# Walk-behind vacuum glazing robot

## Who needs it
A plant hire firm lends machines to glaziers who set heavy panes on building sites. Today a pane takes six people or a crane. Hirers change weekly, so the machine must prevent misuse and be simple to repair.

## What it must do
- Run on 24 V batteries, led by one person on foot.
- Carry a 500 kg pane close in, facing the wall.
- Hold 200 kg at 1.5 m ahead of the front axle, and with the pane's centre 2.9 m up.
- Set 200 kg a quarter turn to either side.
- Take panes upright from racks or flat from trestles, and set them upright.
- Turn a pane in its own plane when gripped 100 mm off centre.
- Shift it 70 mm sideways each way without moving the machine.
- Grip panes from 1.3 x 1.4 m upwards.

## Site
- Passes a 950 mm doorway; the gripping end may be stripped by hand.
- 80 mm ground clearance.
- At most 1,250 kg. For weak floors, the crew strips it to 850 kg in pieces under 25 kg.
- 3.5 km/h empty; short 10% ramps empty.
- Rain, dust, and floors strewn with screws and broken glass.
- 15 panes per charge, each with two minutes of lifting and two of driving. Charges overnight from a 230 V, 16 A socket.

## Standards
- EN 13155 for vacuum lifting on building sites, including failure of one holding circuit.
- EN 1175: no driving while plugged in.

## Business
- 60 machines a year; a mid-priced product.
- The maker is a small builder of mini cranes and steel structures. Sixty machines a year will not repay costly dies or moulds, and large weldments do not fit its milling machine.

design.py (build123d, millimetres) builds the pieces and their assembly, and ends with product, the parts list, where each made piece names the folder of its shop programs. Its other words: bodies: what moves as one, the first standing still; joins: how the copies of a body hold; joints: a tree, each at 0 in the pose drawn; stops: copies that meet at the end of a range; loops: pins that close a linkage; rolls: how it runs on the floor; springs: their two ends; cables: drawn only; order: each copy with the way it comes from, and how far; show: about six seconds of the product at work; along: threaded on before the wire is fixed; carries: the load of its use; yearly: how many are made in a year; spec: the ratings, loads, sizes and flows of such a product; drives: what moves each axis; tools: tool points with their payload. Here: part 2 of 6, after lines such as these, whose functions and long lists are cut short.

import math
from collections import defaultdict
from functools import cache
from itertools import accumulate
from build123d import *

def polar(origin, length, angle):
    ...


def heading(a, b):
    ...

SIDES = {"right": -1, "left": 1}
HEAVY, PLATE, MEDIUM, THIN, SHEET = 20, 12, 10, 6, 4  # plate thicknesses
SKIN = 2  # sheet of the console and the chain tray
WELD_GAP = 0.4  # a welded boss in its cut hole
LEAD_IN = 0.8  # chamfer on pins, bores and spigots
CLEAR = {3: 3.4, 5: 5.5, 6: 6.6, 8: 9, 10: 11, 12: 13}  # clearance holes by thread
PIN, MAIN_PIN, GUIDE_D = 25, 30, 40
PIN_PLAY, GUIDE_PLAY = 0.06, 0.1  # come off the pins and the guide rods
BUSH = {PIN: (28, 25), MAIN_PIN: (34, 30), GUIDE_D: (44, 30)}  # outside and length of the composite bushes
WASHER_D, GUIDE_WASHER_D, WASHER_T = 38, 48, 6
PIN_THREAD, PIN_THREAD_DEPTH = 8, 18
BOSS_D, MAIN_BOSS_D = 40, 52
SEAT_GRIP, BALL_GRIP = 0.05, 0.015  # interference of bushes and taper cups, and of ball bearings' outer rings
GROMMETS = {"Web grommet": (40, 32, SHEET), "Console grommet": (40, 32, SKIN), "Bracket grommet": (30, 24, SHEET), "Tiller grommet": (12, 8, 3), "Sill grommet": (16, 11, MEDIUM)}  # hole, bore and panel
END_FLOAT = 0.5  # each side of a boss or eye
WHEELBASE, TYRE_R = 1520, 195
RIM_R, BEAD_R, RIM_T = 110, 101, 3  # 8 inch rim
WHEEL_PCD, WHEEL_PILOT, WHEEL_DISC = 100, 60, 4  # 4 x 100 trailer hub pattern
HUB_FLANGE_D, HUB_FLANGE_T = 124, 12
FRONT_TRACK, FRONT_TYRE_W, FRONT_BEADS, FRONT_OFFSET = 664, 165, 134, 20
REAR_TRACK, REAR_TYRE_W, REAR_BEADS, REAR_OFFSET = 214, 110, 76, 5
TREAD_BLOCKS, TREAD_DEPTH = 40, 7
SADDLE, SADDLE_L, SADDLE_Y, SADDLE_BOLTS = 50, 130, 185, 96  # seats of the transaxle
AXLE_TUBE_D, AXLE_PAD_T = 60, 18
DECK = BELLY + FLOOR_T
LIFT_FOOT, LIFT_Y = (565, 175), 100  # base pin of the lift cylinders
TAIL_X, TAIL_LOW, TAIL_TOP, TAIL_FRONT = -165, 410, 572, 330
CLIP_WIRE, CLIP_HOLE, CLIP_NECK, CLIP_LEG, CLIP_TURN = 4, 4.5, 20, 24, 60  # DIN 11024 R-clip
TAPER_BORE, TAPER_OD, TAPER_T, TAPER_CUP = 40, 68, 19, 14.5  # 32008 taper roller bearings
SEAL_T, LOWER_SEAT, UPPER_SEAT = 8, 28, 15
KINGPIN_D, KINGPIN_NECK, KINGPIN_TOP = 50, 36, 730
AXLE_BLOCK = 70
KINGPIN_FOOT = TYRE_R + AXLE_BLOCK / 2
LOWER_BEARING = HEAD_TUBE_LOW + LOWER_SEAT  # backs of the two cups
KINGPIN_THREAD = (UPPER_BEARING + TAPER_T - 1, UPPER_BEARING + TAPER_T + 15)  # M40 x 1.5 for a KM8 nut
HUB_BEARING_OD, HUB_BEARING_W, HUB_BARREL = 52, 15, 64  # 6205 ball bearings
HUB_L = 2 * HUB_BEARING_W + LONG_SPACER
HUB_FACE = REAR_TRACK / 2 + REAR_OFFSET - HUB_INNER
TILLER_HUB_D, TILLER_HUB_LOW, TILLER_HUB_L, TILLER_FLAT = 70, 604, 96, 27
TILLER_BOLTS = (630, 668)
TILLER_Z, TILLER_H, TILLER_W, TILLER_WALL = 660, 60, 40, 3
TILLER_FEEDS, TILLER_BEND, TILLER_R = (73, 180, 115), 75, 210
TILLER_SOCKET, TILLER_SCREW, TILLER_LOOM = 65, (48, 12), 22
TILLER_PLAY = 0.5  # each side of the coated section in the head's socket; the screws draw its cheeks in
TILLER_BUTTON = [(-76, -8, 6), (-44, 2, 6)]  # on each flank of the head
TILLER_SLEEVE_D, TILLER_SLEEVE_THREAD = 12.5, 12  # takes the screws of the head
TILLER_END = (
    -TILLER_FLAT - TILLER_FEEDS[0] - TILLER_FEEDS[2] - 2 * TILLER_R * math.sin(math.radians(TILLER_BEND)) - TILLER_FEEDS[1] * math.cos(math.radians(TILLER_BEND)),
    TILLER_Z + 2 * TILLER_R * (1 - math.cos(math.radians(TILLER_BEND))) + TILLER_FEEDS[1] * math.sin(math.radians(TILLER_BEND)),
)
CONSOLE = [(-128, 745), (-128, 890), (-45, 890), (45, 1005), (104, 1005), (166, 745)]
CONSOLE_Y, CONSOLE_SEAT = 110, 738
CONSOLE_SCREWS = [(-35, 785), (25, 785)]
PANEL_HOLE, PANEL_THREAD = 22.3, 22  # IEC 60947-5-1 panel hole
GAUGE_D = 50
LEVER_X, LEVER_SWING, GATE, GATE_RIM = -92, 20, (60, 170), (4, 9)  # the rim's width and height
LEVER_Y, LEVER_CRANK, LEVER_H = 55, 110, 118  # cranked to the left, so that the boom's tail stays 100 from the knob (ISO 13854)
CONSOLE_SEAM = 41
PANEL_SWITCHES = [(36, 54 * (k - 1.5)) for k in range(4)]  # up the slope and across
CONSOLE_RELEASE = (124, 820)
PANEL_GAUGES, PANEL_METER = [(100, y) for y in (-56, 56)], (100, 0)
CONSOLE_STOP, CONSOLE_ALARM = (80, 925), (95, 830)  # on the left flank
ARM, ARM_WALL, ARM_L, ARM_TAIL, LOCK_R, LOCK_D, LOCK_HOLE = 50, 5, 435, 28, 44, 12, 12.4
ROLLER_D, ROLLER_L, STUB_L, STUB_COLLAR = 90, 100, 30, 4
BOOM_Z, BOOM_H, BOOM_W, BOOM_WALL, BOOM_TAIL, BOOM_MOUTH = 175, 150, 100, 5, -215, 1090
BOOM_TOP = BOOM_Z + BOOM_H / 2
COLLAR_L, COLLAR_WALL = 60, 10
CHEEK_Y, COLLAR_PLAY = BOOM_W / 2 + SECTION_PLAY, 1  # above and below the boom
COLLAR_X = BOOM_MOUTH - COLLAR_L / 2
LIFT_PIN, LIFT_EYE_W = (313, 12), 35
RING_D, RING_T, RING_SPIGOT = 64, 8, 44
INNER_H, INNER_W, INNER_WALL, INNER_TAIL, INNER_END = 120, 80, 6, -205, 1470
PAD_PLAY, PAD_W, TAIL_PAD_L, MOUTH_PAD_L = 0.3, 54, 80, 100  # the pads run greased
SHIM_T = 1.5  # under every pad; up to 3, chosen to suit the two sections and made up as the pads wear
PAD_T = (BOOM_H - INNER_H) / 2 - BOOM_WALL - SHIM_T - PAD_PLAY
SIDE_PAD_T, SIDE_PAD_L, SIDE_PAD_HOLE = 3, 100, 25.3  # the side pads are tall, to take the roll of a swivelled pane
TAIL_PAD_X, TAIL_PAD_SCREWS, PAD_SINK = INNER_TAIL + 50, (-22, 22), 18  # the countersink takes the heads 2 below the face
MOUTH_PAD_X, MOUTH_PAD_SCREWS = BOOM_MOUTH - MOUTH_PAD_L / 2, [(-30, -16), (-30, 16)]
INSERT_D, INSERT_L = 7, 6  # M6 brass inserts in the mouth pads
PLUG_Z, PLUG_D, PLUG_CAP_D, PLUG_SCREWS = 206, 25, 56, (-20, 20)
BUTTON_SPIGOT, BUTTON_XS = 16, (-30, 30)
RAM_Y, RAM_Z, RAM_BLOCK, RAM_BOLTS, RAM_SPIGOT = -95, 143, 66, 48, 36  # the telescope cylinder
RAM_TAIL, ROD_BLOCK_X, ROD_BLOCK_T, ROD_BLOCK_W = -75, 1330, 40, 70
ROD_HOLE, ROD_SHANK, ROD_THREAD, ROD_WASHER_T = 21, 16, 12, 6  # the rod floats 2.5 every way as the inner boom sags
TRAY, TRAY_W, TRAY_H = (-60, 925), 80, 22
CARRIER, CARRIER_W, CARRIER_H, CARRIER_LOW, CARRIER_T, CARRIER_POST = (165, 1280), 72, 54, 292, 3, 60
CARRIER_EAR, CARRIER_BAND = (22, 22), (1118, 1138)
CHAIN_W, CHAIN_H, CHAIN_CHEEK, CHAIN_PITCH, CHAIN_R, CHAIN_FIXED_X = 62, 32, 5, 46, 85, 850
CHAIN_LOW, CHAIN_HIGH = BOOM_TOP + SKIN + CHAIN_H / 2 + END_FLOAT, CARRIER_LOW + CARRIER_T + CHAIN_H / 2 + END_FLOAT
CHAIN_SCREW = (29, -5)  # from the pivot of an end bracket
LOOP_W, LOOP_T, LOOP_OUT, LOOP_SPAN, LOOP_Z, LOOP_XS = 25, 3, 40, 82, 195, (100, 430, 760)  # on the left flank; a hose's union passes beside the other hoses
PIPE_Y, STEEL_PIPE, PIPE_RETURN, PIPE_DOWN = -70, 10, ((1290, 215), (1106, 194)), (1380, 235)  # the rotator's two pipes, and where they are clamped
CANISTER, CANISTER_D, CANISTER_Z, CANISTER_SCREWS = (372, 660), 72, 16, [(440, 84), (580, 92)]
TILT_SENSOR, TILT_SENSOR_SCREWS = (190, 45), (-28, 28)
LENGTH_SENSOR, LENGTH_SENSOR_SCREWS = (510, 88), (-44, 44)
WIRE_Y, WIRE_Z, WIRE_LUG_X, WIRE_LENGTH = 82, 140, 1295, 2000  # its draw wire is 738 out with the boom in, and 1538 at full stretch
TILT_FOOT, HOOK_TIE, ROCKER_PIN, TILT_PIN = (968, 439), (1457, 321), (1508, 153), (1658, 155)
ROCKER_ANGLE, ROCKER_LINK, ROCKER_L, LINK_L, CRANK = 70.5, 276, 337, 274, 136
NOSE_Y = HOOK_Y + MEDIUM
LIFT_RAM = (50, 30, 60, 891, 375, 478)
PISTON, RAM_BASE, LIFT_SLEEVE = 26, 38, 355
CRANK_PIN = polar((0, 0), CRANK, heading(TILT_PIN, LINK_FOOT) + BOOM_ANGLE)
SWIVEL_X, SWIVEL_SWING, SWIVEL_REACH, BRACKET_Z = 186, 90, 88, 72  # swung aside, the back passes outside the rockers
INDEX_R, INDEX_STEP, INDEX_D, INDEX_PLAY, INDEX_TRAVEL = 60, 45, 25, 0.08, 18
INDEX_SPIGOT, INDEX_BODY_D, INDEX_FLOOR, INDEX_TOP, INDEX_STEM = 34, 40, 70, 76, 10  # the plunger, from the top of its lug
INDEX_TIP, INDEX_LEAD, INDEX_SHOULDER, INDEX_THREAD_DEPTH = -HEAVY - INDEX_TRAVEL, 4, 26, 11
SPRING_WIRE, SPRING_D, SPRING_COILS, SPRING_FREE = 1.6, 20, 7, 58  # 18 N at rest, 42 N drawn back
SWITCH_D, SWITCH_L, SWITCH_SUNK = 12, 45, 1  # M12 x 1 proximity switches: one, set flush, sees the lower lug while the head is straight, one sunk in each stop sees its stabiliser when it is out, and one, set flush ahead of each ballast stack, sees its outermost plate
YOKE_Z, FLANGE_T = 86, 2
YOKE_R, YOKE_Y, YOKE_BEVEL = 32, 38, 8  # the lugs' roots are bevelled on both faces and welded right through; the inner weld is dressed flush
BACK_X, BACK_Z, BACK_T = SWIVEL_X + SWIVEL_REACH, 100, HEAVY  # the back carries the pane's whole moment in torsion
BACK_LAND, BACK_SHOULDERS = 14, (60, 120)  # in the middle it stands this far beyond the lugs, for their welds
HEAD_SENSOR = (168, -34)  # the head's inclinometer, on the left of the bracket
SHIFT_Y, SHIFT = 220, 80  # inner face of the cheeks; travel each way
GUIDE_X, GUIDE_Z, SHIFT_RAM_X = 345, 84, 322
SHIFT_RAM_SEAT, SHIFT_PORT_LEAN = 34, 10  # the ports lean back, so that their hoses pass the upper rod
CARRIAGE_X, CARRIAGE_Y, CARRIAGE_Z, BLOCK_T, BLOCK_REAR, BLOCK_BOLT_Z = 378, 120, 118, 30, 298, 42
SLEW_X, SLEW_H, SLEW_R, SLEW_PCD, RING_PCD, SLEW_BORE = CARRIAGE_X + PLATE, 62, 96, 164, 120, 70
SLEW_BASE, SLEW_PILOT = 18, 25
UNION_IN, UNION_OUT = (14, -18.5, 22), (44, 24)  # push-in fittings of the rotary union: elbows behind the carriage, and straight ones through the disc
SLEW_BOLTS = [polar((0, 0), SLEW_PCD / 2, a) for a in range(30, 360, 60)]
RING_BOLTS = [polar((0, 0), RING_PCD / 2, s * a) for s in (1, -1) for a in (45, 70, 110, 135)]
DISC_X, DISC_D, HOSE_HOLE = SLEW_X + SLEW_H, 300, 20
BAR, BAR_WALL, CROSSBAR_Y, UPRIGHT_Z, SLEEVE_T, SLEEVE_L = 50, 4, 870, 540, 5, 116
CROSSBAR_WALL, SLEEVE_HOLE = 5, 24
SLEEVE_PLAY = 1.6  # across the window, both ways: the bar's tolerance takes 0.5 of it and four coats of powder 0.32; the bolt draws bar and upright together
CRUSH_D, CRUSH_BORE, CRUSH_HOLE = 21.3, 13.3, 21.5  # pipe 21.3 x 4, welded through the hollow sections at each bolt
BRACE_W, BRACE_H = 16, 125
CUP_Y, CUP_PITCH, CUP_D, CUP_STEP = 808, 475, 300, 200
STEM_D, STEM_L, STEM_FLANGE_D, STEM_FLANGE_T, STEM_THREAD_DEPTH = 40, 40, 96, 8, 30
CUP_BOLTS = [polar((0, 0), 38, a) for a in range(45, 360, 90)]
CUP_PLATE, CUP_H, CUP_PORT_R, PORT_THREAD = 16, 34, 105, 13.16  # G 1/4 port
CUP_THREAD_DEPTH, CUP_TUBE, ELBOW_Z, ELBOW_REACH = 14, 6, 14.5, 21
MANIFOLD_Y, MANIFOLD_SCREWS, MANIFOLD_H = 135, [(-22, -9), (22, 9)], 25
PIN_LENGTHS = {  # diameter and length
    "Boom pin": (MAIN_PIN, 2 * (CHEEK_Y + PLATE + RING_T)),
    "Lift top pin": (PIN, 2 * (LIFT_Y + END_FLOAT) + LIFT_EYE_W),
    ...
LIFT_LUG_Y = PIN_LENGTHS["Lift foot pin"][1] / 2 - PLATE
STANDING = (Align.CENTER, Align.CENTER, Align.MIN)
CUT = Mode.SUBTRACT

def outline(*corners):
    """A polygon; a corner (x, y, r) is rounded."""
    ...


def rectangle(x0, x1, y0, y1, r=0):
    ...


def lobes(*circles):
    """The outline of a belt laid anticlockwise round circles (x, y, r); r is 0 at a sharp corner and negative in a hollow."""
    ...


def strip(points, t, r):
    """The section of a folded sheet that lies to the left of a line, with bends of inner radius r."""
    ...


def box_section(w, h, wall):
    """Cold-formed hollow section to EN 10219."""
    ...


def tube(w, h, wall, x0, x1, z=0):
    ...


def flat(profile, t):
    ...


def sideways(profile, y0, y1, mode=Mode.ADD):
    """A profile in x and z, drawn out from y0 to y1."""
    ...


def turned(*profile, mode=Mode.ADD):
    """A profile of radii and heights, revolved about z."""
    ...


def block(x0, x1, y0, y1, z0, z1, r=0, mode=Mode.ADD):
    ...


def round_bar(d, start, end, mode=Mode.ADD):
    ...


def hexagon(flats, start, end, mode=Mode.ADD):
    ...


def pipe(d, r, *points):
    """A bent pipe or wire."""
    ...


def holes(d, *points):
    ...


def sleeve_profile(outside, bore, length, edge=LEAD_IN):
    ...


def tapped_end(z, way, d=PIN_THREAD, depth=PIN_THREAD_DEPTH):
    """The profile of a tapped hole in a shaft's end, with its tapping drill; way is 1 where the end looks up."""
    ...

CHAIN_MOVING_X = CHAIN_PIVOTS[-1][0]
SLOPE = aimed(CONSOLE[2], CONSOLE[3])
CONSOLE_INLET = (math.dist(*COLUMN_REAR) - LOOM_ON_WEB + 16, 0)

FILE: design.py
@cache
def make_console_top():
    y = CONSOLE_Y - SKIN
    with BuildPart() as top:
        sideways(strip(CONSOLE[4::-1], SKIN, SKIN), -y, y)
        with Locations(Pos(LEVER_X, LEVER_Y, CONSOLE[1][1]), *[SLOPE * Pos(*p) for p in (*PANEL_SWITCHES, PANEL_METER)]):
            Cylinder(PANEL_HOLE / 2, 4 * SKIN, mode=CUT)
        with Locations(*[SLOPE * Pos(*p) for p in PANEL_GAUGES]):
            Cylinder(GAUGE_D / 2 + 0.2, 4 * SKIN, mode=CUT)
    return top.part


def console_side(*more):
    with BuildPart() as plate:
        flat(outline(CONSOLE[0], CONSOLE[5], CONSOLE[4], (*CONSOLE[3], 2 * SKIN), (*CONSOLE[2], SKIN), (*CONSOLE[1], 2 * SKIN)), SKIN)
        holes(CLEAR[8], *CONSOLE_SCREWS)
        for point in more:
            holes(PANEL_HOLE, point)
    return plate.part


@cache
def make_right_console_side():
    return console_side(CONSOLE_RELEASE)


@cache
def make_left_console_side():
    return console_side(CONSOLE_STOP, CONSOLE_ALARM)


@cache
def make_console_flank():
    """Doubles the side where it is screwed to the bracket."""
    (x, low), (_, top) = CONSOLE[:2]
    with BuildPart() as plate:
        flat(rectangle(x, CONSOLE_SEAM, low, top, 2 * SKIN), SKIN)
        holes(CLEAR[8], *CONSOLE_SCREWS)
    return plate.part


@cache
def make_console_front():
    length = math.dist(CONSOLE[4], CONSOLE[5])
    with BuildPart() as plate:
        flat(rectangle(SKIN / math.sin(math.radians(-heading(CONSOLE[4], CONSOLE[5]))), length, SKIN - CONSOLE_Y, CONSOLE_Y - SKIN), SKIN)
        holes(GROMMETS["Console grommet"][0], CONSOLE_INLET)
    return plate.part


# ---------------------------------------------------------------- steering and stabilisers
def kingpin_profile():
    seat, shoulder, (thread_low, thread_top), e = TAPER_BORE / 2, LOWER_BEARING - TAPER_T, KINGPIN_THREAD, LEAD_IN
    neck = KINGPIN_NECK / 2 - 0.05
    return [
        (0, KINGPIN_FOOT), (KINGPIN_D / 2, KINGPIN_FOOT), (KINGPIN_D / 2, shoulder - 2), (KINGPIN_D / 2 - 1, shoulder), (seat, shoulder), (seat, thread_top - 1.5),
        (seat - 1.5, thread_top), (neck, thread_top), (neck, KINGPIN_TOP - 2 * e), (neck - 2 * e, KINGPIN_TOP), (0, KINGPIN_TOP),
    ]


@cache
def make_kingpin():
    with BuildPart() as kingpin:
        turned(*kingpin_profile())
        for z in TILLER_BOLTS:
            round_bar(8.2, (0, -KINGPIN_D, z), (0, KINGPIN_D, z), CUT)
    return kingpin.part


@cache
def make_axle_block():
    half = AXLE_BLOCK / 2
    with BuildPart() as axle_block:
        block(-half, half, -half, half, -half, half)
        holes(PIN, (0, 0))
    return axle_block.part


def rear_hub_profile():
    seat, e, back = (HUB_BEARING_OD - BALL_GRIP) / 2, LEAD_IN, HUB_FACE - HUB_FLANGE_T
    barrel, flange, pilot = HUB_BARREL / 2, HUB_FLANGE_D / 2, WHEEL_PILOT / 2 - 0.05
    return [
        (seat + e, 0), (barrel - e, 0), (barrel, e), (barrel, back), (flange - e, back), (flange, back + e), (flange, HUB_FACE - e), (flange - e, HUB_FACE), (pilot, HUB_FACE), (pilot, HUB_L - e), (pilot - e, HUB_L),
        (seat + e, HUB_L), (seat, HUB_L - e), (seat, HUB_L - HUB_BEARING_W), (seat - 3, HUB_L - HUB_BEARING_W), (seat - 3, HUB_BEARING_W), (seat, HUB_BEARING_W), (seat, e),
    ]


WHEEL_BOLTS = [polar((0, 0), WHEEL_PCD / 2, a) for a in range(10, 360, 90)]


@cache
def make_rear_hub():
    with BuildPart() as hub:
        turned(*rear_hub_profile())
        holes(12, *WHEEL_BOLTS)
    return hub.part


@cache
def make_tiller_hub():
    with BuildPart() as hub:
        turned(*sleeve_profile(TILLER_HUB_D, KINGPIN_NECK, TILLER_HUB_L))
        block(-TILLER_HUB_D, -TILLER_FLAT, -TILLER_HUB_D, TILLER_HUB_D, 0, TILLER_HUB_L, mode=CUT)
        for z in TILLER_BOLTS:
            round_bar(8.2, (0, -TILLER_HUB_D, z - TILLER_HUB_LOW), (0, TILLER_HUB_D, z - TILLER_HUB_LOW), CUT)
    return hub.part


@cache
def make_tiller():
    first, middle, last = TILLER_FEEDS
    with BuildPart() as tiller:
        with BuildLine(Plane.XZ) as path:
            run = PolarLine((-TILLER_FLAT, TILLER_Z), first, 180)
            run = JernArc(run @ 1, run % 1, TILLER_R, -TILLER_BEND)
            run = PolarLine(run @ 1, middle, 180 - TILLER_BEND)
            run = JernArc(run @ 1, run % 1, TILLER_R, TILLER_BEND)
            PolarLine(run @ 1, last, 180)
        sweep(Plane.YZ.offset(-TILLER_FLAT) * Pos(0, TILLER_Z) * box_section(TILLER_W, TILLER_H, TILLER_WALL), path.line)
        x, z = TILLER_END[0] + TILLER_SCREW[0], TILLER_END[1] + TILLER_SCREW[1]
        round_bar(TILLER_SLEEVE_D + WELD_GAP, (x, -TILLER_W, z), (x, TILLER_W, z), CUT)
        round_bar(GROMMETS["Tiller grommet"][0], (-TILLER_FLAT - TILLER_LOOM, 0, TILLER_Z), (-TILLER_FLAT - TILLER_LOOM, 0, TILLER_Z + TILLER_H), CUT)
    return tiller.part


def tiller_sleeve_profile():
    r, z, e = TILLER_SLEEVE_D / 2, TILLER_W / 2, LEAD_IN
    return [*tapped_end(-z, -1, 6, TILLER_SLEEVE_THREAD), (r - e, -z), (r, e - z), (r, z - e), (r - e, z), *tapped_end(z, 1, 6, TILLER_SLEEVE_THREAD)[::-1]]


@cache
def make_tiller_sleeve():
    with BuildPart() as sleeve:
        turned(*tiller_sleeve_profile())
    return sleeve.part


@cache
def make_tiller_gusset():
    low, top = TAIL_TOP + 14, TILLER_Z - TILLER_H / 2
    with BuildPart() as gusset:  # also the steering stop
        flat(outline((-TILLER_FLAT, top), (-90, top), (-66, low, 5), (-36, low), (-36, TILLER_HUB_LOW + 2), (-TILLER_FLAT, TILLER_HUB_LOW + 2)), MEDIUM)
    return gusset.part


@cache
def make_stabiliser_arm():
    with BuildPart() as arm:
        tube(ARM, ARM, ARM_WALL, -ARM_L, ARM_TAIL)
        holes(PIN, (0, 0))
        holes(LOCK_HOLE, (-LOCK_R, 0))
    return arm.part


def roller_stub_profile():
    plug, shaft, end = ARM / 2 - ARM_WALL - 0.1, PIN / 2 - 0.1, STUB_COLLAR + ROLLER_L + END_FLOAT
    return [(0, -STUB_L), (plug, -STUB_L), (plug, STUB_COLLAR), (shaft, STUB_COLLAR), (shaft, end - LEAD_IN), (shaft - LEAD_IN, end), *tapped_end(end, 1)[::-1]]


@cache
def make_roller_stub():
    with BuildPart() as stub:
        turned(*roller_stub_profile())
    return stub.part


def roller_profile():
    bore, r = PIN / 2, ROLLER_D / 2
    return [(bore, 0), (r - 8, 0), (r, 8), (r, ROLLER_L - 22), (r - 16, ROLLER_L), (bore, ROLLER_L)]


@cache
def make_roller():
    with BuildPart() as roller:
        turned(*roller_profile())
    return roller.part


def pin_diameter(name):
    return PIN_LENGTHS[name][0] - {"Rear axle": 0.01, "Guide rod": GUIDE_PLAY}.get(name, PIN_PLAY)  # h6 for the wheel bearings, d7 and e7 for the bushes


def pin_profile(name):
    r, z, e = pin_diameter(name) / 2, PIN_LENGTHS[name][1] / 2, LEAD_IN
    return [*tapped_end(-z, -1), (r - e, -z), (r, e - z), (r, z - e), (r - e, z), *tapped_end(z, 1)[::-1]]


@cache
def make_pin(name):
    with BuildPart() as pin:
        turned(*pin_profile(name))
    return pin.part


def washer_profile(d):
    bore, sink, r = CLEAR[PIN_THREAD] / 2, 9, d / 2  # countersink for ISO 10642 M8
    return [(bore, 0), (r, 0), (r, WASHER_T - 1), (r - 1, WASHER_T), (sink, WASHER_T), (bore, WASHER_T - sink + bore)]


@cache
def make_pin_washer(d):
    with BuildPart() as washer:
        turned(*washer_profile(d))
    return washer.part


# ---------------------------------------------------------------- boom
@cache
def make_boom_tube():
    with BuildPart() as boom:
        tube(BOOM_W, BOOM_H, BOOM_WALL, BOOM_TAIL, BOOM_MOUTH, BOOM_Z)
        holes(CLEAR[6], *[(MOUTH_PAD_X + x, y, BOOM_Z) for x, y in MOUTH_PAD_SCREWS])
        round_bar(PLUG_D, (COLLAR_X, -BOOM_W, PLUG_Z), (COLLAR_X, BOOM_W, PLUG_Z), CUT)
    return boom.part


@cache
def make_boom_collar():
    """One half, about the middle of the boom; its edges are ground back until it lies on the flank, and welded to its fellow's."""
    y, z = BOOM_W / 2 + COLLAR_WALL, BOOM_H / 2 + COLLAR_PLAY + COLLAR_WALL
    section = strip([(0, -z), (y, -z), (y, z), (0, z)], COLLAR_WALL, 2 * BOOM_WALL)
    with BuildPart() as collar:
        extrude(Plane.YZ * section, COLLAR_L / 2, both=True)
        for x, d in ((0, PLUG_D), *[(x, 6) for x in PLUG_SCREWS]):
            round_bar(d, (x, 0, PLUG_Z - BOOM_Z), (x, BOOM_W, PLUG_Z - BOOM_Z), CUT)
    return collar.part


@cache
def make_boom_cap():
    y, low, r = BOOM_W / 2, BOOM_TOP - BOOM_H, 2 * BOOM_WALL
    with BuildPart() as cap:
        flat(outline((-y, low, r), (y, low, r), (y, BOOM_TOP, r), (10, BOOM_TOP, 5), (10, BOOM_TOP + 65, 6), (-10, BOOM_TOP + 65, 6), (-10, BOOM_TOP, 5), (-y, BOOM_TOP, r)), SHEET)
    return cap.part


def cheek(*tapped):
    with BuildPart() as plate:
        flat(lobes((0, 0, 48), (*LIFT_PIN, 40), (540, 12, -60), (610, 72, 0), (610, 128, 0), (18, 128, 0)), PLATE)
        holes(RING_SPIGOT + WELD_GAP, (0, 0))
        holes(BOSS_D + WELD_GAP, LIFT_PIN)
        if tapped:
            holes(5, *tapped)
            holes(CLEAR[6], *CANISTER_SCREWS)
    return plate.part


@cache
def make_right_cheek():
    return cheek()


@cache
def make_left_cheek():
    return cheek(*[(x + u, z) for (x, z), screws in ((TILT_SENSOR, TILT_SENSOR_SCREWS), (LENGTH_SENSOR, LENGTH_SENSOR_SCREWS)) for u in screws])


def pivot_ring_profile():
    bore, spigot, r, e = MAIN_PIN / 2, RING_SPIGOT / 2, RING_D / 2, LEAD_IN
    return [(bore + e, -PLATE), (spigot - e, -PLATE), (spigot, e - PLATE), (spigot, 0), (r, 0), (r, RING_T - e), (r - e, RING_T), (bore + e, RING_T), (bore, RING_T - e), (bore, e - PLATE)]


@cache
def make_pivot_ring():
    with BuildPart() as ring:
        turned(*pivot_ring_profile())
    return ring.part


def channel(x0, x1, width, low, height, t):
    extrude(Plane.YZ.offset(x0) * strip([(-width / 2, low + height), (-width / 2, low), (width / 2, low), (width / 2, low + height)], t, t), x1 - x0, dir=(1, 0, 0))


@cache
def make_chain_tray():
    top, x, z = BOOM_TOP + TRAY_H, CHAIN_FIXED_X + CHAIN_SCREW[0], CHAIN_LOW + CHAIN_SCREW[1]
    with BuildPart() as tray:
        channel(*TRAY, TRAY_W, BOOM_TOP, TRAY_H, SKIN)
        sideways(outline((TRAY[0], top - 10), (TRAY[0] + 70, top), (TRAY[0], top)), -TRAY_W, TRAY_W, CUT)
        sideways(outline((TRAY[1], top - 10), (TRAY[1], top), (TRAY[1] - 35, top)), -TRAY_W, TRAY_W, CUT)
        round_bar(CLEAR[6], (x, -TRAY_W, z), (x, TRAY_W, z), CUT)
    return tray.part


@cache
def make_hose_loop():
    with BuildPart() as loop:
        channel(-LOOP_W / 2, LOOP_W / 2, LOOP_SPAN, 0, LOOP_OUT, LOOP_T)
    return loop.part


RAM_HOLES = [(RAM_Y + a * RAM_BOLTS / 2, RAM_Z + b * RAM_BOLTS / 2) for a in (-1, 1) for b in (-1, 1)]


@cache
def make_cylinder_block():
    inner = -BOOM_W / 2 - COLLAR_WALL
    with BuildPart() as cylinder_block:
        block(2 * RAM_Y - inner, inner, RAM_Z - RAM_BLOCK / 2, RAM_Z + RAM_BLOCK / 2, 0, COLLAR_L)
        holes(RAM_SPIGOT, (RAM_Y, RAM_Z))
        holes(CLEAR[8], *RAM_HOLES)
    return cylinder_block.part


PAD_PLANS = {  # length, width and holes of each pad and of its shim
    "Mouth": (MOUTH_PAD_L, PAD_W, MOUTH_PAD_SCREWS),
    "Tail": (TAIL_PAD_L, PAD_W, [(x, 0) for x in TAIL_PAD_SCREWS]),
    "Mouth side": (SIDE_PAD_L, BOOM_H - 4 * BOOM_WALL - 2, [(COLLAR_X - MOUTH_PAD_X, PLUG_Z - BOOM_Z)]),  # the boom's corners keep it from turning
    "Tail side": (SIDE_PAD_L, INNER_H - 4 * INNER_WALL, [(x, 0) for x in BUTTON_XS]),
}


def pad_plate(plan, t, hole):
    length, width, places = PAD_PLANS[plan]
    flat(rectangle(-length / 2, length / 2, -width / 2, width / 2, 5), t)
    holes(hole, *places)


@cache
def make_mouth_pad():
    with BuildPart() as pad:
        pad_plate("Mouth", PAD_T, INSERT_D)
    return pad.part


@cache
def make_tail_pad():
    with BuildPart() as pad:
        pad_plate("Tail", PAD_T, CLEAR[6])
        with Locations(*[(x, 0, PAD_T) for x in TAIL_PAD_SCREWS]):
            CounterSinkHole(CLEAR[6] / 2, PAD_SINK / 2, counter_sink_angle=90)
    return pad.part


@cache
def make_side_pad(plan):
    with BuildPart() as pad:
        pad_plate(plan, SIDE_PAD_T, SIDE_PAD_HOLE)
    return pad.part


@cache
def make_shim(plan):
    with BuildPart() as shim:
        pad_plate(plan, SHIM_T, {"Mouth side": SIDE_PAD_HOLE, "Tail side": BUTTON_SPIGOT + 0.5}.get(plan, CLEAR[6]))
    return shim.part


def side_plug_profile():
    r, length = PLUG_D / 2 - 0.1, SIDE_PAD_T + SHIM_T + BOOM_WALL + COLLAR_WALL
    return [(0, 0), (r, 0), (r, length - 0.5), (r - 0.5, length), (0, length)]


@cache
def make_side_plug():
    with BuildPart() as plug:  # pegs the side pad
        turned(*side_plug_profile())
    return plug.part


def side_button_profile():
    """The head lies on the shim, flush in the side pad."""
    spigot, head, foot = BUTTON_SPIGOT / 2 + 0.04, PLUG_D / 2 - 0.1, -INNER_WALL - SHIM_T  # pressed in, and then shut in by the outer boom
    return [(0, foot), (spigot - 1, foot), (spigot, foot + 1), (spigot, 0), (head, 0), (head, SIDE_PAD_T - 0.5), (head - 0.5, SIDE_PAD_T), (0, SIDE_PAD_T)]


@cache
def make_side_button():
    with BuildPart() as button:
        turned(*side_button_profile())
    return button.part


@cache
def make_plug_cap():
    with BuildPart() as cap:
        Cylinder(PLUG_CAP_D / 2, SHEET, align=STANDING)
        holes(CLEAR[6], *[(x, 0) for x in PLUG_SCREWS])
    return cap.part


# ---------------------------------------------------------------- inner boom and wrist
@cache
def make_inner_tube():
    with BuildPart() as inner:
        tube(INNER_W, INNER_H, INNER_WALL, INNER_TAIL, INNER_END, BOOM_Z)
        holes(6, *[(TAIL_PAD_X + x, 0, BOOM_Z) for x in TAIL_PAD_SCREWS])
        for x in BUTTON_XS:
            round_bar(BUTTON_SPIGOT, (TAIL_PAD_X + x, -INNER_W, BOOM_Z), (TAIL_PAD_X + x, INNER_W, BOOM_Z), CUT)
    return inner.part


@cache
def make_inner_cap():
    with BuildPart() as cap:
        flat(rectangle(-INNER_W / 2 + 3, INNER_W / 2 - 3, BOOM_Z - INNER_H / 2 + 3, BOOM_Z + INNER_H / 2 - 3, 9), SHEET)
    return cap.part


@cache
def make_hook_plate():
    x, z = TILT_FOOT
    with BuildPart() as plate:
        flat(outline(
            (x - 42, z - 34, 16), (1365, z - 40, 70), (1392, 250, 30), (1285, 222, 15), (1285, 128, 10), (INNER_END, 128), (INNER_END, 200), (1494, 225, 20), (1494, z + 32, 190), (x - 42, z + 32, 16),
        ), MEDIUM)
        holes(PIN, TILT_FOOT, HOOK_TIE)
    return plate.part


@cache
def make_nose_plate():
    with BuildPart() as plate:
        flat(lobes((1395, 125, 10), (ROCKER_PIN[0], 215, 100), (*TILT_PIN, 33), (ROCKER_PIN[0], 28, 200), (1395, 218, 10)), PLATE)
        holes(BOSS_D + WELD_GAP, ROCKER_PIN)
        holes(PIN, TILT_PIN)
    return plate.part


@cache
def make_rod_block():
    with BuildPart() as rod_block:
        block(-NOSE_Y - ROD_BLOCK_W, -NOSE_Y, RAM_Z - 25, RAM_Z + 35, 0, ROD_BLOCK_T)
        holes(ROD_HOLE, (RAM_Y, RAM_Z))
    return rod_block.part


@cache
def make_chain_carrier():
    x, z = CHAIN_MOVING_X + CHAIN_SCREW[0], CHAIN_HIGH + CHAIN_SCREW[1]
    top, (ear_l, ear_h) = CARRIER_LOW + CARRIER_H, CARRIER_EAR
    with BuildPart() as carrier:
        channel(*CARRIER, CARRIER_W, CARRIER_LOW, CARRIER_H + ear_h, CARRIER_T)
        sideways(rectangle(CARRIER[0] + ear_l, 2 * CARRIER[1], top, 2 * top, 3), -CARRIER_W, CARRIER_W, CUT)  # leaves the ears that guide the chain in
        round_bar(CLEAR[6], (x, -CARRIER_W, z), (x, CARRIER_W, z), CUT)
    return carrier.part


@cache
def make_wire_lug():
    with BuildPart() as lug:
        flat(lobes((NOSE_Y, WIRE_Z - 10, 0), (WIRE_Y, WIRE_Z, 8), (NOSE_Y, WIRE_Z + 10, 0)), SHEET)
        holes(6, (WIRE_Y, WIRE_Z))
    return lug.part


@cache
def make_carrier_post():
    with BuildPart() as post:
        flat(box_section(CARRIER_POST, TILLER_W, TILLER_WALL), CARRIER_LOW - BOOM_Z - INNER_H / 2)
    return post.part


@cache
def make_rocker():
    with BuildPart() as rocker:
        flat(lobes((0, 0, 34), (ROCKER_LINK - 50, -2, 34), (ROCKER_L, 0, 26), (ROCKER_LINK - 50, 2, 34)), PLATE)
        holes(PIN, (0, 0), (ROCKER_LINK, 0), (ROCKER_L, 0))
    return rocker.part


@cache
def make_link():
    with BuildPart() as link:
        flat(lobes((0, 0, 32), (LINK_L, 0, 32)), PLATE)
        holes(BOSS_D + WELD_GAP, (0, 0))
        holes(PIN, (LINK_L, 0))
    return link.part


@cache
def make_bracket_side():
    front = SWIVEL_X + 24
    with BuildPart() as plate:
        flat(lobes((0, 0, 34), (85, 45 - BRACKET_Z, 45), (front, -BRACKET_Z, 0), (front, BRACKET_Z, 0), (CRANK_PIN[0] + 33, BRACKET_Z, 0), (*CRANK_PIN, 32)), PLATE)
        holes(BOSS_D + WELD_GAP, (0, 0), CRANK_PIN)
        holes(5, *[(HEAD_SENSOR[0] + x, HEAD_SENSOR[1]) for x in TILT_SENSOR_SCREWS])
    return plate.part


def swivel_plate(d, *angles):
    """Round the swivel pin. Its rear corners stop the shift frame at a quarter turn each way."""
    y = SWIVEL_REACH - 4
    with BuildPart() as plate:
        flat(lobes((-26, -y, 4), (-16, -y, 4), (0, 0, SWIVEL_REACH - 3), (-16, y, 4), (-26, y, 4), (0, 0, 34)), PLATE)
        holes(MAIN_BOSS_D + WELD_GAP, (0, 0))
        holes(d, *[polar((0, 0), INDEX_R, a) for a in angles])
    return plate.part


@cache
def make_index_plate():
    return swivel_plate(INDEX_D, *range(-SWIVEL_SWING, SWIVEL_SWING + 1, INDEX_STEP))


@cache
def make_swivel_plate():
    return swivel_plate(SWITCH_D, 0)


# ---------------------------------------------------------------- head
def yoke_lug(indexed):
    with BuildPart() as lug:
        flat(lobes((0, 0, YOKE_R), (SWIVEL_REACH, -YOKE_Y, 0), (SWIVEL_REACH, YOKE_Y, 0)), HEAVY)
        chamfer(lug.edges().filter_by(Axis.Y).group_by(Axis.X)[-1], YOKE_BEVEL)
        holes(MAIN_PIN, (0, 0))
        if indexed:
            holes(INDEX_SPIGOT, (INDEX_R, 0))
    return lug.part


@cache
def make_upper_yoke_lug():
    return yoke_lug(True)


@cache
def make_lower_yoke_lug():
    return yoke_lug(False)


def index_body_profile():
    bore, stem, spigot, r, e = INDEX_D / 2, INDEX_STEM / 2 + 0.15, INDEX_SPIGOT / 2 - 0.05, INDEX_BODY_D / 2, LEAD_IN
    return [(bore, -HEAVY), (spigot - e, -HEAVY), (spigot, e - HEAVY), (spigot, 0), (r, 0), (r, INDEX_TOP - 2), (r - 2, INDEX_TOP), (stem, INDEX_TOP), (stem, INDEX_FLOOR), (bore, INDEX_FLOOR)]


@cache
def make_index_body():
    with BuildPart() as body:
        turned(*index_body_profile())
    return body.part


def index_pin_profile():
    """The step inside the spring meets the body's floor when the pin is drawn back."""
    r, step, stem, stop = (INDEX_D - INDEX_PLAY) / 2, 7.5, INDEX_STEM / 2, INDEX_FLOOR - INDEX_TRAVEL
    return [
        (0, INDEX_TIP), (r - INDEX_LEAD / 2, INDEX_TIP), (r, INDEX_TIP + INDEX_LEAD), (r, INDEX_SHOULDER), (step, INDEX_SHOULDER), (step, stop), (stem, stop), (stem, INDEX_TOP - 0.5), (stem - 0.5, INDEX_TOP),
        *tapped_end(INDEX_TOP, 1, 5, INDEX_THREAD_DEPTH)[::-1],
    ]


@cache
def make_index_pin():
    with BuildPart() as pin:
        turned(*index_pin_profile())
    return pin.part


@cache
def make_index_spring():
    with BuildPart() as spring:
        Cylinder(SPRING_D / 2, INDEX_FLOOR - INDEX_SHOULDER, align=STANDING)
        holes(SPRING_D - 2 * SPRING_WIRE, (0, 0))
    return spring.part


@cache
def make_shift_back():
    end, top, (inner, outer) = SHIFT_Y + PLATE, YOKE_Z + HEAVY + BACK_LAND, BACK_SHOULDERS
    edge = [(end, BACK_Z), (outer, BACK_Z, 40), (inner, top, 20), (-inner, top, 20), (-outer, BACK_Z, 40), (-end, BACK_Z)]
    with BuildPart() as plate:
        flat(outline(*edge, *[(-y, -z, *r) for y, z, *r in edge]), BACK_T)
    return plate.part

@cache
def make_shift_cheek():
    rear = BACK_X + BACK_T
    with BuildPart() as plate:
        flat(lobes((rear, 4 - BACK_Z, 0), (GUIDE_X, -GUIDE_Z, 33), (GUIDE_X, GUIDE_Z, 33), (rear, BACK_Z - 4, 0)), PLATE)
        holes(GUIDE_D, (GUIDE_X, -GUIDE_Z), (GUIDE_X, GUIDE_Z))
        holes(CLEAR[10], (SHIFT_RAM_X, 0))
    return plate.part


@cache
def make_carriage_block():
    with BuildPart() as carriage_block:
        block(BLOCK_REAR, CARRIAGE_X, -CARRIAGE_Z, CARRIAGE_Z, 0, BLOCK_T)
        holes(BUSH[GUIDE_D][0], (GUIDE_X, -GUIDE_Z), (GUIDE_X, GUIDE_Z))
        holes(SHIFT_RAM_SEAT, (SHIFT_RAM_X, 0))
        for z in (-BLOCK_BOLT_Z, BLOCK_BOLT_Z):
            round_bar(10, (CARRIAGE_X, z, BLOCK_T / 2), (CARRIAGE_X - 22, z, BLOCK_T / 2), CUT)
            round_bar(8.5, (CARRIAGE_X, z, BLOCK_T / 2), (CARRIAGE_X - 27, z, BLOCK_T / 2), CUT)
    return carriage_block.part


BLOCK_BOLTS = [(a * (CARRIAGE_Y - BLOCK_T / 2), b * BLOCK_BOLT_Z) for a in (-1, 1) for b in (-1, 1)]


@cache
def make_carriage_plate():
    with BuildPart() as plate:
        flat(rectangle(-CARRIAGE_Y, CARRIAGE_Y, -CARRIAGE_Z, CARRIAGE_Z, 12), PLATE)
        holes(SLEW_BORE, (0, 0))
        holes(CLEAR[10], *BLOCK_BOLTS, *SLEW_BOLTS)
    return plate.part


@cache
def make_hub_disc():
    with BuildPart() as disc:
        Cylinder(DISC_D / 2, PLATE, align=STANDING)
        holes(SLEW_PILOT, (0, 0))
        holes(HOSE_HOLE, (0, -UNION_OUT[0]), (0, UNION_OUT[0]))
        holes(CLEAR[10], *RING_BOLTS)
        holes(32, *[polar((0, 0), 120, s * a) for s in (1, -1) for a in range(30, 180, 30)])
    return disc.part


UPRIGHT_SEATS = [s * (CUP_Y - k * CUP_STEP) for s in SIDES.values() for k in range(3)]


@cache
def make_crossbar():
    """Along x; z points to the glass."""
    with BuildPart() as bar:
        tube(BAR, BAR, CROSSBAR_WALL, -CROSSBAR_Y, CROSSBAR_Y)
        holes(CRUSH_HOLE, *[(x, 0) for x in UPRIGHT_SEATS])
        for x in (-MANIFOLD_Y, MANIFOLD_Y):
            for u, v in MANIFOLD_SCREWS:
                round_bar(5, (x + u, v, 0), (x + u, v, BAR), CUT)
    return bar.part


@cache
def make_upright():
    with BuildPart() as bar:
        tube(BAR, BAR, BAR_WALL, -UPRIGHT_Z, UPRIGHT_Z)
        holes(CRUSH_HOLE, *[(k * CUP_PITCH, 0) for k in (-1, 0, 1)])
    return bar.part


@cache
def make_upright_sleeve():
    with BuildPart() as sleeve:
        channel(-SLEEVE_L / 2, SLEEVE_L / 2, BAR + SLEEVE_PLAY + 2 * SLEEVE_T, -BAR / 2 - SLEEVE_T - SLEEVE_PLAY, BAR + SLEEVE_T + SLEEVE_PLAY, SLEEVE_T)
        holes(SLEEVE_HOLE, (0, 0))  # the bolt's head bears on the crossbar
    return sleeve.part


@cache
def make_upright_brace():
    foot = (BAR + SLEEVE_PLAY) / 2 + SLEEVE_T
    with BuildPart() as brace:
        flat(outline((-SLEEVE_L / 2, foot), (BRACE_W - SLEEVE_L / 2, foot), (BRACE_W / 2, BRACE_H), (-BRACE_W / 2, BRACE_H)), THIN)
    return brace.part


def cup_stem_profile():
    """From the face that carries the cup."""
    spigot, end, e = CRUSH_HOLE / 2 - 0.1, STEM_L + BAR_WALL, LEAD_IN
    return [(0, 0), (STEM_FLANGE_D / 2, 0), (STEM_FLANGE_D / 2, STEM_FLANGE_T - e), (STEM_FLANGE_D / 2 - e, STEM_FLANGE_T), (STEM_D / 2, STEM_FLANGE_T), (STEM_D / 2, STEM_L), (spigot, STEM_L), (spigot, end - e), (spigot - e, end), *tapped_end(end, 1, 12, STEM_THREAD_DEPTH)[::-1]]


@cache
def make_cup_stem():
    with BuildPart() as stem:
        turned(*cup_stem_profile())
        holes(CLEAR[8], *CUP_BOLTS)
    return stem.part


# ---------------------------------------------------------------- standard parts
def shank(d, length):
    tip = min(0.12 * d, 0.6)
    return [(0, -length), (d / 2 - tip, -length), (d / 2, tip - length)]


@cache
def make_cap_screw(d, length):
    r, key = {3: (2.75, 2.5), 5: (4.25, 4), 6: (5, 5), 8: (6.5, 6), 10: (8, 8), 12: (9, 10)}[d]
    with BuildPart() as screw:
        turned(*shank(d, length), (d / 2, 0), (r, 0), (r, 0.9 * d), (r - 0.1 * d, d), (0, d))
        hexagon(key, (0, 0, d), (0, 0, 0.45 * d), CUT)
    return screw.part


@cache
def make_button_screw(d, length):
    r, h, key = {6: (5.25, 3.3, 4), 8: (7, 4.4, 5)}[d]
    with BuildPart() as screw:
        turned(*shank(d, length), (d / 2, 0), (r, 0), (r, 0.15 * h), (0.75 * r, 0.75 * h), (0.45 * r, h), (0, h))
        hexagon(key, (0, 0, h), (0, 0, 0.4 * h), CUT)
    return screw.part


@cache
def make_sunk_screw(d, length):
    r = 1.12 * d
    with BuildPart() as screw:
        turned(*shank(d, length), (d / 2, d / 2 - r), (r, 0), (0, 0))
        hexagon({6: 4, 8: 5}[d], (0, 0, 0), (0, 0, -0.44 * d), CUT)
    return screw.part


@cache
def make_ring_screw():
    """Its ring hangs towards -y."""
    with BuildPart() as screw:
        turned(*shank(6, 16), (3, 0), (6, 0), (6, 8, 2), (0, 8))
        with Locations((0, -10, 5)):
            Torus(12, 1.2)
    return screw.part


@cache
def make_wheel_bolt():
    with BuildPart() as bolt:
        turned(*shank(12, 20), (6, 0), (0, 0))
        hexagon(18, (0, 0, 0), (0, 0, 7.5))
    return bolt.part


@cache
def make_nut(d, flats, height, collar=0):
    with BuildPart() as nut:
        hexagon(flats, (0, 0, 0), (0, 0, height))
        Cylinder(0.47 * flats, height + collar, align=STANDING)
        holes(d, (0, 0))
    return nut.part


@cache
def make_ring(bore, outside, height):
    with BuildPart() as ring:
        Cylinder(outside / 2, height, align=STANDING)
        holes(bore, (0, 0))
    return ring.part


@cache
def make_slotted_nut(d, outside, height):
    with BuildPart() as nut:
        turned((d / 2, 0), (outside / 2 - 2, 0), (outside / 2, 2), (outside / 2, height), (d / 2, height))
        with PolarLocations(outside / 2, 4):
            Box(0.07 * outside, 0.12 * outside, 3 * height, mode=CUT)
    return nut.part


@cache
def make_bush(d):
    outside, length = BUSH[d][0] + SEAT_GRIP, BUSH[d][1]
    with BuildPart() as bush:
        turned((d / 2, 0), (outside / 2, 0), (outside / 2, 1 - length), (outside / 2 - 0.4, -length), (d / 2, -length))
    return bush.part


@cache
def make_flanged_bush():
    r, outside = MAIN_PIN / 2, (BUSH[MAIN_PIN][0] + SEAT_GRIP) / 2
    with BuildPart() as bush:
        turned((r, FLANGE_T), (21, FLANGE_T), (21, 0), (outside, 0), (outside, -23), (outside - 0.4, -24), (r, -24))
    return bush.part


@cache
def make_taper_cup():
    with BuildPart() as cup:
        turned((28.3, 0), (TAPER_OD / 2 - 1, 0), (TAPER_OD / 2, 1), (TAPER_OD / 2, TAPER_CUP), (31.8, TAPER_CUP))
    return cup.part


@cache
def make_taper_cone():
    r = TAPER_BORE / 2
    with BuildPart() as cone:  # with its rollers and cage
        turned((r, 0), (23.5, 0), (23.5, 2), (28.7, 2), (31.7, TAPER_CUP), (27, 16.5), (27, TAPER_T), (r, TAPER_T))
    return cone.part


@cache
def make_kingpin_seal():
    r, outside = KINGPIN_D / 2, TAPER_OD / 2
    with BuildPart() as seal:
        turned((r + 1, 0), (outside, 0), (outside, SEAL_T), (outside - 1.5, SEAL_T), (outside - 1.5, 2), (r + 3, 2), (r + 3, 6), (r, 5))
    return seal.part


COVER_T = 0.4


@cache
def make_kingpin_cover():
    """On the upper cone; its rim wipes the cup."""
    under = [(TAPER_BORE / 2, TAPER_T), (28, TAPER_T), (33.4, TAPER_CUP)]
    with BuildPart() as cover:
        turned(*under, *[(r, z + COVER_T) for r, z in under[::-1]])
    return cover.part


@cache
def make_peg_clip():
    """The straight leg lies along y, through the peg."""
    grip, bend, eye = (CLIP_NECK + CLIP_WIRE) / 2 + 0.05, 8, 10
    waist = polar((0, 0), grip + bend, 48)
    centre = (eye, waist[1] + math.sqrt((eye + bend) ** 2 - (waist[0] - eye) ** 2))
    with BuildPart() as clip:
        with BuildLine() as wire:
            leg = Line((0, -CLIP_LEG), (0, centre[1]))
            for end in (polar(centre, eye, heading(centre, waist)), polar((0, 0), grip, 48), polar((0, 0), grip, -48), polar((waist[0], -waist[1]), bend, 200)):
                leg = TangentArc(leg @ 1, end, tangent=leg % 1)
        with BuildSketch(Plane.XZ.offset(CLIP_LEG)):
            Circle(CLIP_WIRE / 2)
        sweep(path=wire.line)
    return clip.part


@cache
def make_lock_pin():
    length = 92.5
    with BuildPart() as pin:
        turned((0, -length), (LOCK_D / 2 - 2, -length), (LOCK_D / 2, 3 - length), (LOCK_D / 2, 0), (8.5, 0), (8.5, 3), (0, 3))
        block(-3, 3, -5, 5, 3, 14, 1)
        with Locations(Pos(0, 0, 24) * Rot(90, 0, 0)):
            Torus(14.85, 1.15)
    return pin.part


@cache
def make_index_knob():
    with BuildPart() as knob:
        turned(*shank(5, 8), (2.5, 0), (8, 0), (8, 10, 4), (15, 15, 2), (15, 23, 4), (0, 25))
    return knob.part


@cache
def make_grommet(name):
    """The panel lies under z = 0."""
    hole, bore, t = GROMMETS[name]
    a, b, barb, r, lip = bore / 2, hole / 2, 0.53 * hole + 0.4, 0.55 * hole + 1.5, 2
    with BuildPart() as grommet:
        turned((a, lip), (a, -t - 2 * lip), (b - 0.5, -t - 2 * lip), (barb, -t), (b, -t), (b, 0), (r, 0), (r, lip, 1))
    return grommet.part


@cache
def make_insert():
    with BuildPart() as insert:
        round_bar(INSERT_D, (0, 0, 0), (0, 0, -INSERT_L))
        holes(6, (0, 0))
    return insert.part


@cache
def make_earth_stud():
    with BuildPart() as stud:
        turned((0, 0), (3.75, 0), (3.75, 1), (3, 1), (3, 15.4), (2.4, 16), (0, 16))
    return stud.part


@cache
def make_pipe_clamp(standoff):
    """The pipe runs along x."""
    with BuildPart() as clamp:
        block(-6, 6, -9, 9, 0, standoff + 9, 1)
        round_bar(STEEL_PIPE, (-6, 0, standoff), (6, 0, standoff), CUT)
    return clamp.part


PIPE_TOP = CARRIER_LOW + CARRIER_H + 11


@cache
def make_carrier_band():
    """Straps the rotator's pipes to the carrier."""
    y, top, t = CARRIER_W / 2, PIPE_TOP + STEEL_PIPE / 2, 1
    with BuildPart() as band:
        for grow, mode in ((t, Mode.ADD), (0, CUT)):
            extrude(Plane.YZ.offset(CARRIER_BAND[0]) * rectangle(-y - grow, y + grow, CARRIER_LOW - grow, top + grow, 2 * CARRIER_T + grow), CARRIER_BAND[1] - CARRIER_BAND[0], dir=(1, 0, 0), mode=mode)
    return band.part


@cache
def make_clamp_lever():
    with BuildPart() as lever:
        turned(*shank(12, 70), (6, 0), (10.5, 0), (10.5, 10), (14, 10), (12.5, 41, 3), (0, 41))
        loft([Plane((x, 0, z), x_dir=(0, 1, 0), z_dir=(1, 0, 0)) * rectangle(-w, w, -h, h, 4) for x, z, w, h in ((0, 29, 8.5, 7), (32, 35, 7.5, 6), (70, 50, 9, 6), (108, 57, 9.5, 5.5))])
    return lever.part


@cache
def make_elbow():
    with BuildPart() as elbow:
        round_bar(PORT_THREAD, (0, 0, -7), (0, 0, 0))
        hexagon(16, (0, 0, 0), (0, 0, 5.5))
        turned((0, 5.5), (6.4, 5.5), (6.4, 21, 3), (0, 21))
        round_bar(12, (0, 0, ELBOW_Z), (ELBOW_REACH, 0, ELBOW_Z))
        round_bar(4.2, (0, 0, -7), (0, 0, ELBOW_Z), CUT)
        round_bar(CUP_TUBE, (-2.5, 0, ELBOW_Z), (ELBOW_REACH, 0, ELBOW_Z), CUT)
    return elbow.part


# ---------------------------------------------------------------- wheels and drive
def tyre(width, beads, rows):
    w, b, pitch = width / 2, beads / 2, 360 / TREAD_BLOCKS
    half = [(BEAD_R, b), (RIM_R + 1, b), (RIM_R + 1, b + 4), (140, w, 45), (TYRE_R - 4, w, 22), (TYRE_R, w / 2)]
    lane = width / rows
    with BuildPart() as rubber:
        turned(*[(r, -z, *more) for r, z, *more in half], *half[::-1])
        for row in range(1, rows):
            z = row * lane - w
            turned((TYRE_R - TREAD_DEPTH, z - 2.5), (TYRE_R + 1, z - 2.5), (TYRE_R + 1, z + 2.5), (TYRE_R - TREAD_DEPTH, z + 2.5), mode=CUT)
        grooves = [Rot(0, 0, (k + row / 2) * pitch) * Pos(TYRE_R, 0, (row + 0.5) * lane - w) * Rot(18 * (-1) ** row, 0, 0) for row in range(rows) for k in range(TREAD_BLOCKS)]
        with Locations(*grooves):
            Box(2 * TREAD_DEPTH + 1, 7, lane + 2, mode=CUT)
    return rubber.part


def rim(beads, offset):
    b, face, inside = beads / 2, offset + WHEEL_DISC, BEAD_R - RIM_T
    with BuildPart() as steel:
        turned(
            (RIM_R, -b - RIM_T), (RIM_R, -b), (BEAD_R, -b), (BEAD_R, b), (RIM_R, b), (RIM_R, b + RIM_T + 2, 2), (inside, b + RIM_T + 2, 3), (inside - 1, b - 12, 3), (87, b - 18, 3), (84, face, 5),
            (WHEEL_PILOT / 2, face), (WHEEL_PILOT / 2, offset), (87, offset), (inside, offset - 6), (inside, -b - RIM_T),
        )
        holes(CLEAR[12], *WHEEL_BOLTS)
        round_bar(8, (*polar((0, 0), 92, 145), b - 18), (*polar((0, 0), 76, 145), b + 2))  # valve
    return steel.part


@cache
def make_front_tyre():
    return tyre(FRONT_TYRE_W, FRONT_BEADS, 5)


@cache
def make_rear_tyre():
    return tyre(REAR_TYRE_W, REAR_BEADS, 4)


@cache
def make_front_rim():
    return rim(FRONT_BEADS, FRONT_OFFSET)


@cache
def make_rear_rim():
    return rim(REAR_BEADS, REAR_OFFSET)


DRIVE_FACE = FRONT_TRACK / 2 + FRONT_OFFSET
MOTOR_AT = (-115, 85)


@cache
def make_transaxle():
    end, pad = DRIVE_FACE - HUB_FLANGE_T - 2, DECK + SADDLE - TYRE_R
    x, z = MOTOR_AT
    with BuildPart() as axle:
        round_bar(AXLE_TUBE_D, (0, -end, 0), (0, end, 0))
        sideways(lobes((0, 0, 76), (x, z, 64)), 20, 110)  # 40:1 spur gears and differential
        sideways(lobes((0, 0, 82), (x, z, 69)), 60, 70)
        round_bar(124, (x, -160, z), (x, 20, z))  # motor
        round_bar(100, (x, -200, z), (x, -160, z))  # brake
        block(x - 25, x + 25, -130, -60, z + 55, z + 80, 4)  # terminal box
        for s in SIDES.values():
            block(-SADDLE_L / 2, SADDLE_L / 2, s * SADDLE_Y - SADDLE / 2, s * SADDLE_Y + SADDLE / 2, pad, pad + AXLE_PAD_T, 5)
            holes(CLEAR[12], *[(u, s * SADDLE_Y) for u in (-SADDLE_BOLTS / 2, SADDLE_BOLTS / 2)])
            round_bar(30.1, (0, s * end, 0), (0, s * 120, 0), CUT)
            round_bar(48.1, (0, s * (end - 9.9), 0), (0, s * (end - 30.1), 0), CUT)
    return axle.part


@cache
def make_drive_hub():
    """Flange and half shaft; the wheel seats on z = 0."""
    back, flange, pilot = -HUB_FLANGE_T, HUB_FLANGE_D / 2, WHEEL_PILOT / 2 - 0.05
    with BuildPart() as hub:
        turned((0, 122 - DRIVE_FACE), (15, 122 - DRIVE_FACE), (15, back - 32), (24, back - 32), (24, back - 12), (15, back - 12), (15, back), (flange, back), (flange, 0), (pilot, 0), (pilot, 14, 2), (18, 14), (18, 24, 4), (0, 24))
        holes(12, *WHEEL_BOLTS)
    return hub.part


@cache
def make_tiller_head():
    """From the end of the tiller; the operator stands towards -x."""
    rows = [(TILLER_SOCKET, 24, -34, 34), (20, 28, -40, 38), (-30, 38, -58, 46), (-90, 45, -66, 50), (-150, 44, -60, 48), (-184, 36, -44, 40), (-194, 24, -28, 28)]
    screw_x, screw_z = TILLER_SCREW
    socket_y, socket_z = TILLER_W / 2 + TILLER_PLAY, TILLER_H / 2 + TILLER_PLAY
    with BuildPart() as head:
        loft([Plane.YZ.offset(x) * rectangle(-y, y, low, high, 0.45 * y) for x, y, low, high in rows])
        for s in SIDES.values():
            sideways(lobes(*TILLER_BUTTON), *sorted((s * 30, s * 46)))  # horn button
            pipe(28, 38, (20, s * 10, -4), (-20, s * 168, -44), (-146, s * 186, -46), (-146, s * 100, 0), (-146, s * 20, 2))  # grip
            round_bar(14, (screw_x, s * (TILLER_W / 2 + 4), screw_z), (screw_x, s * 60, screw_z), CUT)
        extrude(Plane.YZ * rectangle(-socket_y, socket_y, -socket_z, socket_z, 2 * TILLER_WALL), TILLER_SOCKET + 1, dir=(1, 0, 0), mode=CUT)
        round_bar(CLEAR[6], (screw_x, -40, screw_z), (screw_x, 40, screw_z), CUT)
    return head.part


@cache
def make_throttle():
    """One wing of the butterfly, round its grip."""
    with BuildPart() as wing:
        flat(lobes((0, 0, 30), (-26, 26, 8), (-44, 24, 7), (-44, 0, -14), (-34, -32, 7)), 20)
        fillet(wing.edges().filter_by(Plane.XY), 4)
        holes(29, (0, 0))
    return wing.part


# ---------------------------------------------------------------- hydraulics
def ram_barrel(ram, eye_w):
    """Along x from the base pin."""
    bore, rod, outside, _, stroke, length = ram
    round_bar(outside, (22, 0, 0), (length, 0, 0))
    round_bar(PIN + 19, (0, -eye_w / 2, 0), (0, eye_w / 2, 0))
    block(0, 24, -18, 18, -18, 18)
    round_bar(PIN, (0, -eye_w, 0), (0, eye_w, 0), CUT)
    round_bar(bore, (RAM_BASE, 0, 0), (RAM_BASE + PISTON + stroke, 0, 0), CUT)
    round_bar(rod + 0.06, (RAM_BASE, 0, 0), (length, 0, 0), CUT)


def ram_rod(ram, end):
    """As it lies in the closed barrel."""
    bore, rod, *_ = ram
    round_bar(bore - 0.06, (RAM_BASE, 0, 0), (RAM_BASE + PISTON, 0, 0))
    round_bar(rod, (RAM_BASE, 0, 0), (end, 0, 0))


def rod_eye(x, width):
    round_bar(PIN + 19, (x, -width / 2, 0), (x, width / 2, 0))
    round_bar(PIN, (x, -width, 0), (x, width, 0), CUT)


def fitting(point, direction, length=22):
    """A G 1/4 hose union."""
    start, way = Vector(point), Vector(direction)
    hexagon(19, start - way, start + way * 9)
    round_bar(14, start, start + way * length)


LIFT_SENSOR = (LIFT_RAM[5] - 150, 39)


@cache
def make_lift_barrel():
    top = LIFT_RAM[5]
    with BuildPart() as barrel:
        round_bar(LIFT_RAM[2] + 8, (top - 45, 0, 0), (top - 4, 0, 0))
        block(top - 105, top - 25, -24, 24, 20, 78, 3)  # counterbalance valve
        for y in (-12, 12):
            fitting((top - 105, y, 58), (-1, 0, 0))
        round_bar(16, (top - 105, 0, LIFT_SENSOR[1]), (LIFT_SENSOR[0], 0, LIFT_SENSOR[1]))  # pressure transducer, screwed into the load side of the valve
        hexagon(22, (top - 60, -36, 55), (top - 60, 36, 55))
        ram_barrel(LIFT_RAM, 2 * (LIFT_LUG_Y - LIFT_Y - END_FLOAT))
    return barrel.part


@cache
def make_lift_rod():
    with BuildPart() as rod:
        ram_rod(LIFT_RAM, LIFT_RAM[3] - LIFT_SLEEVE + 40)
    return rod.part
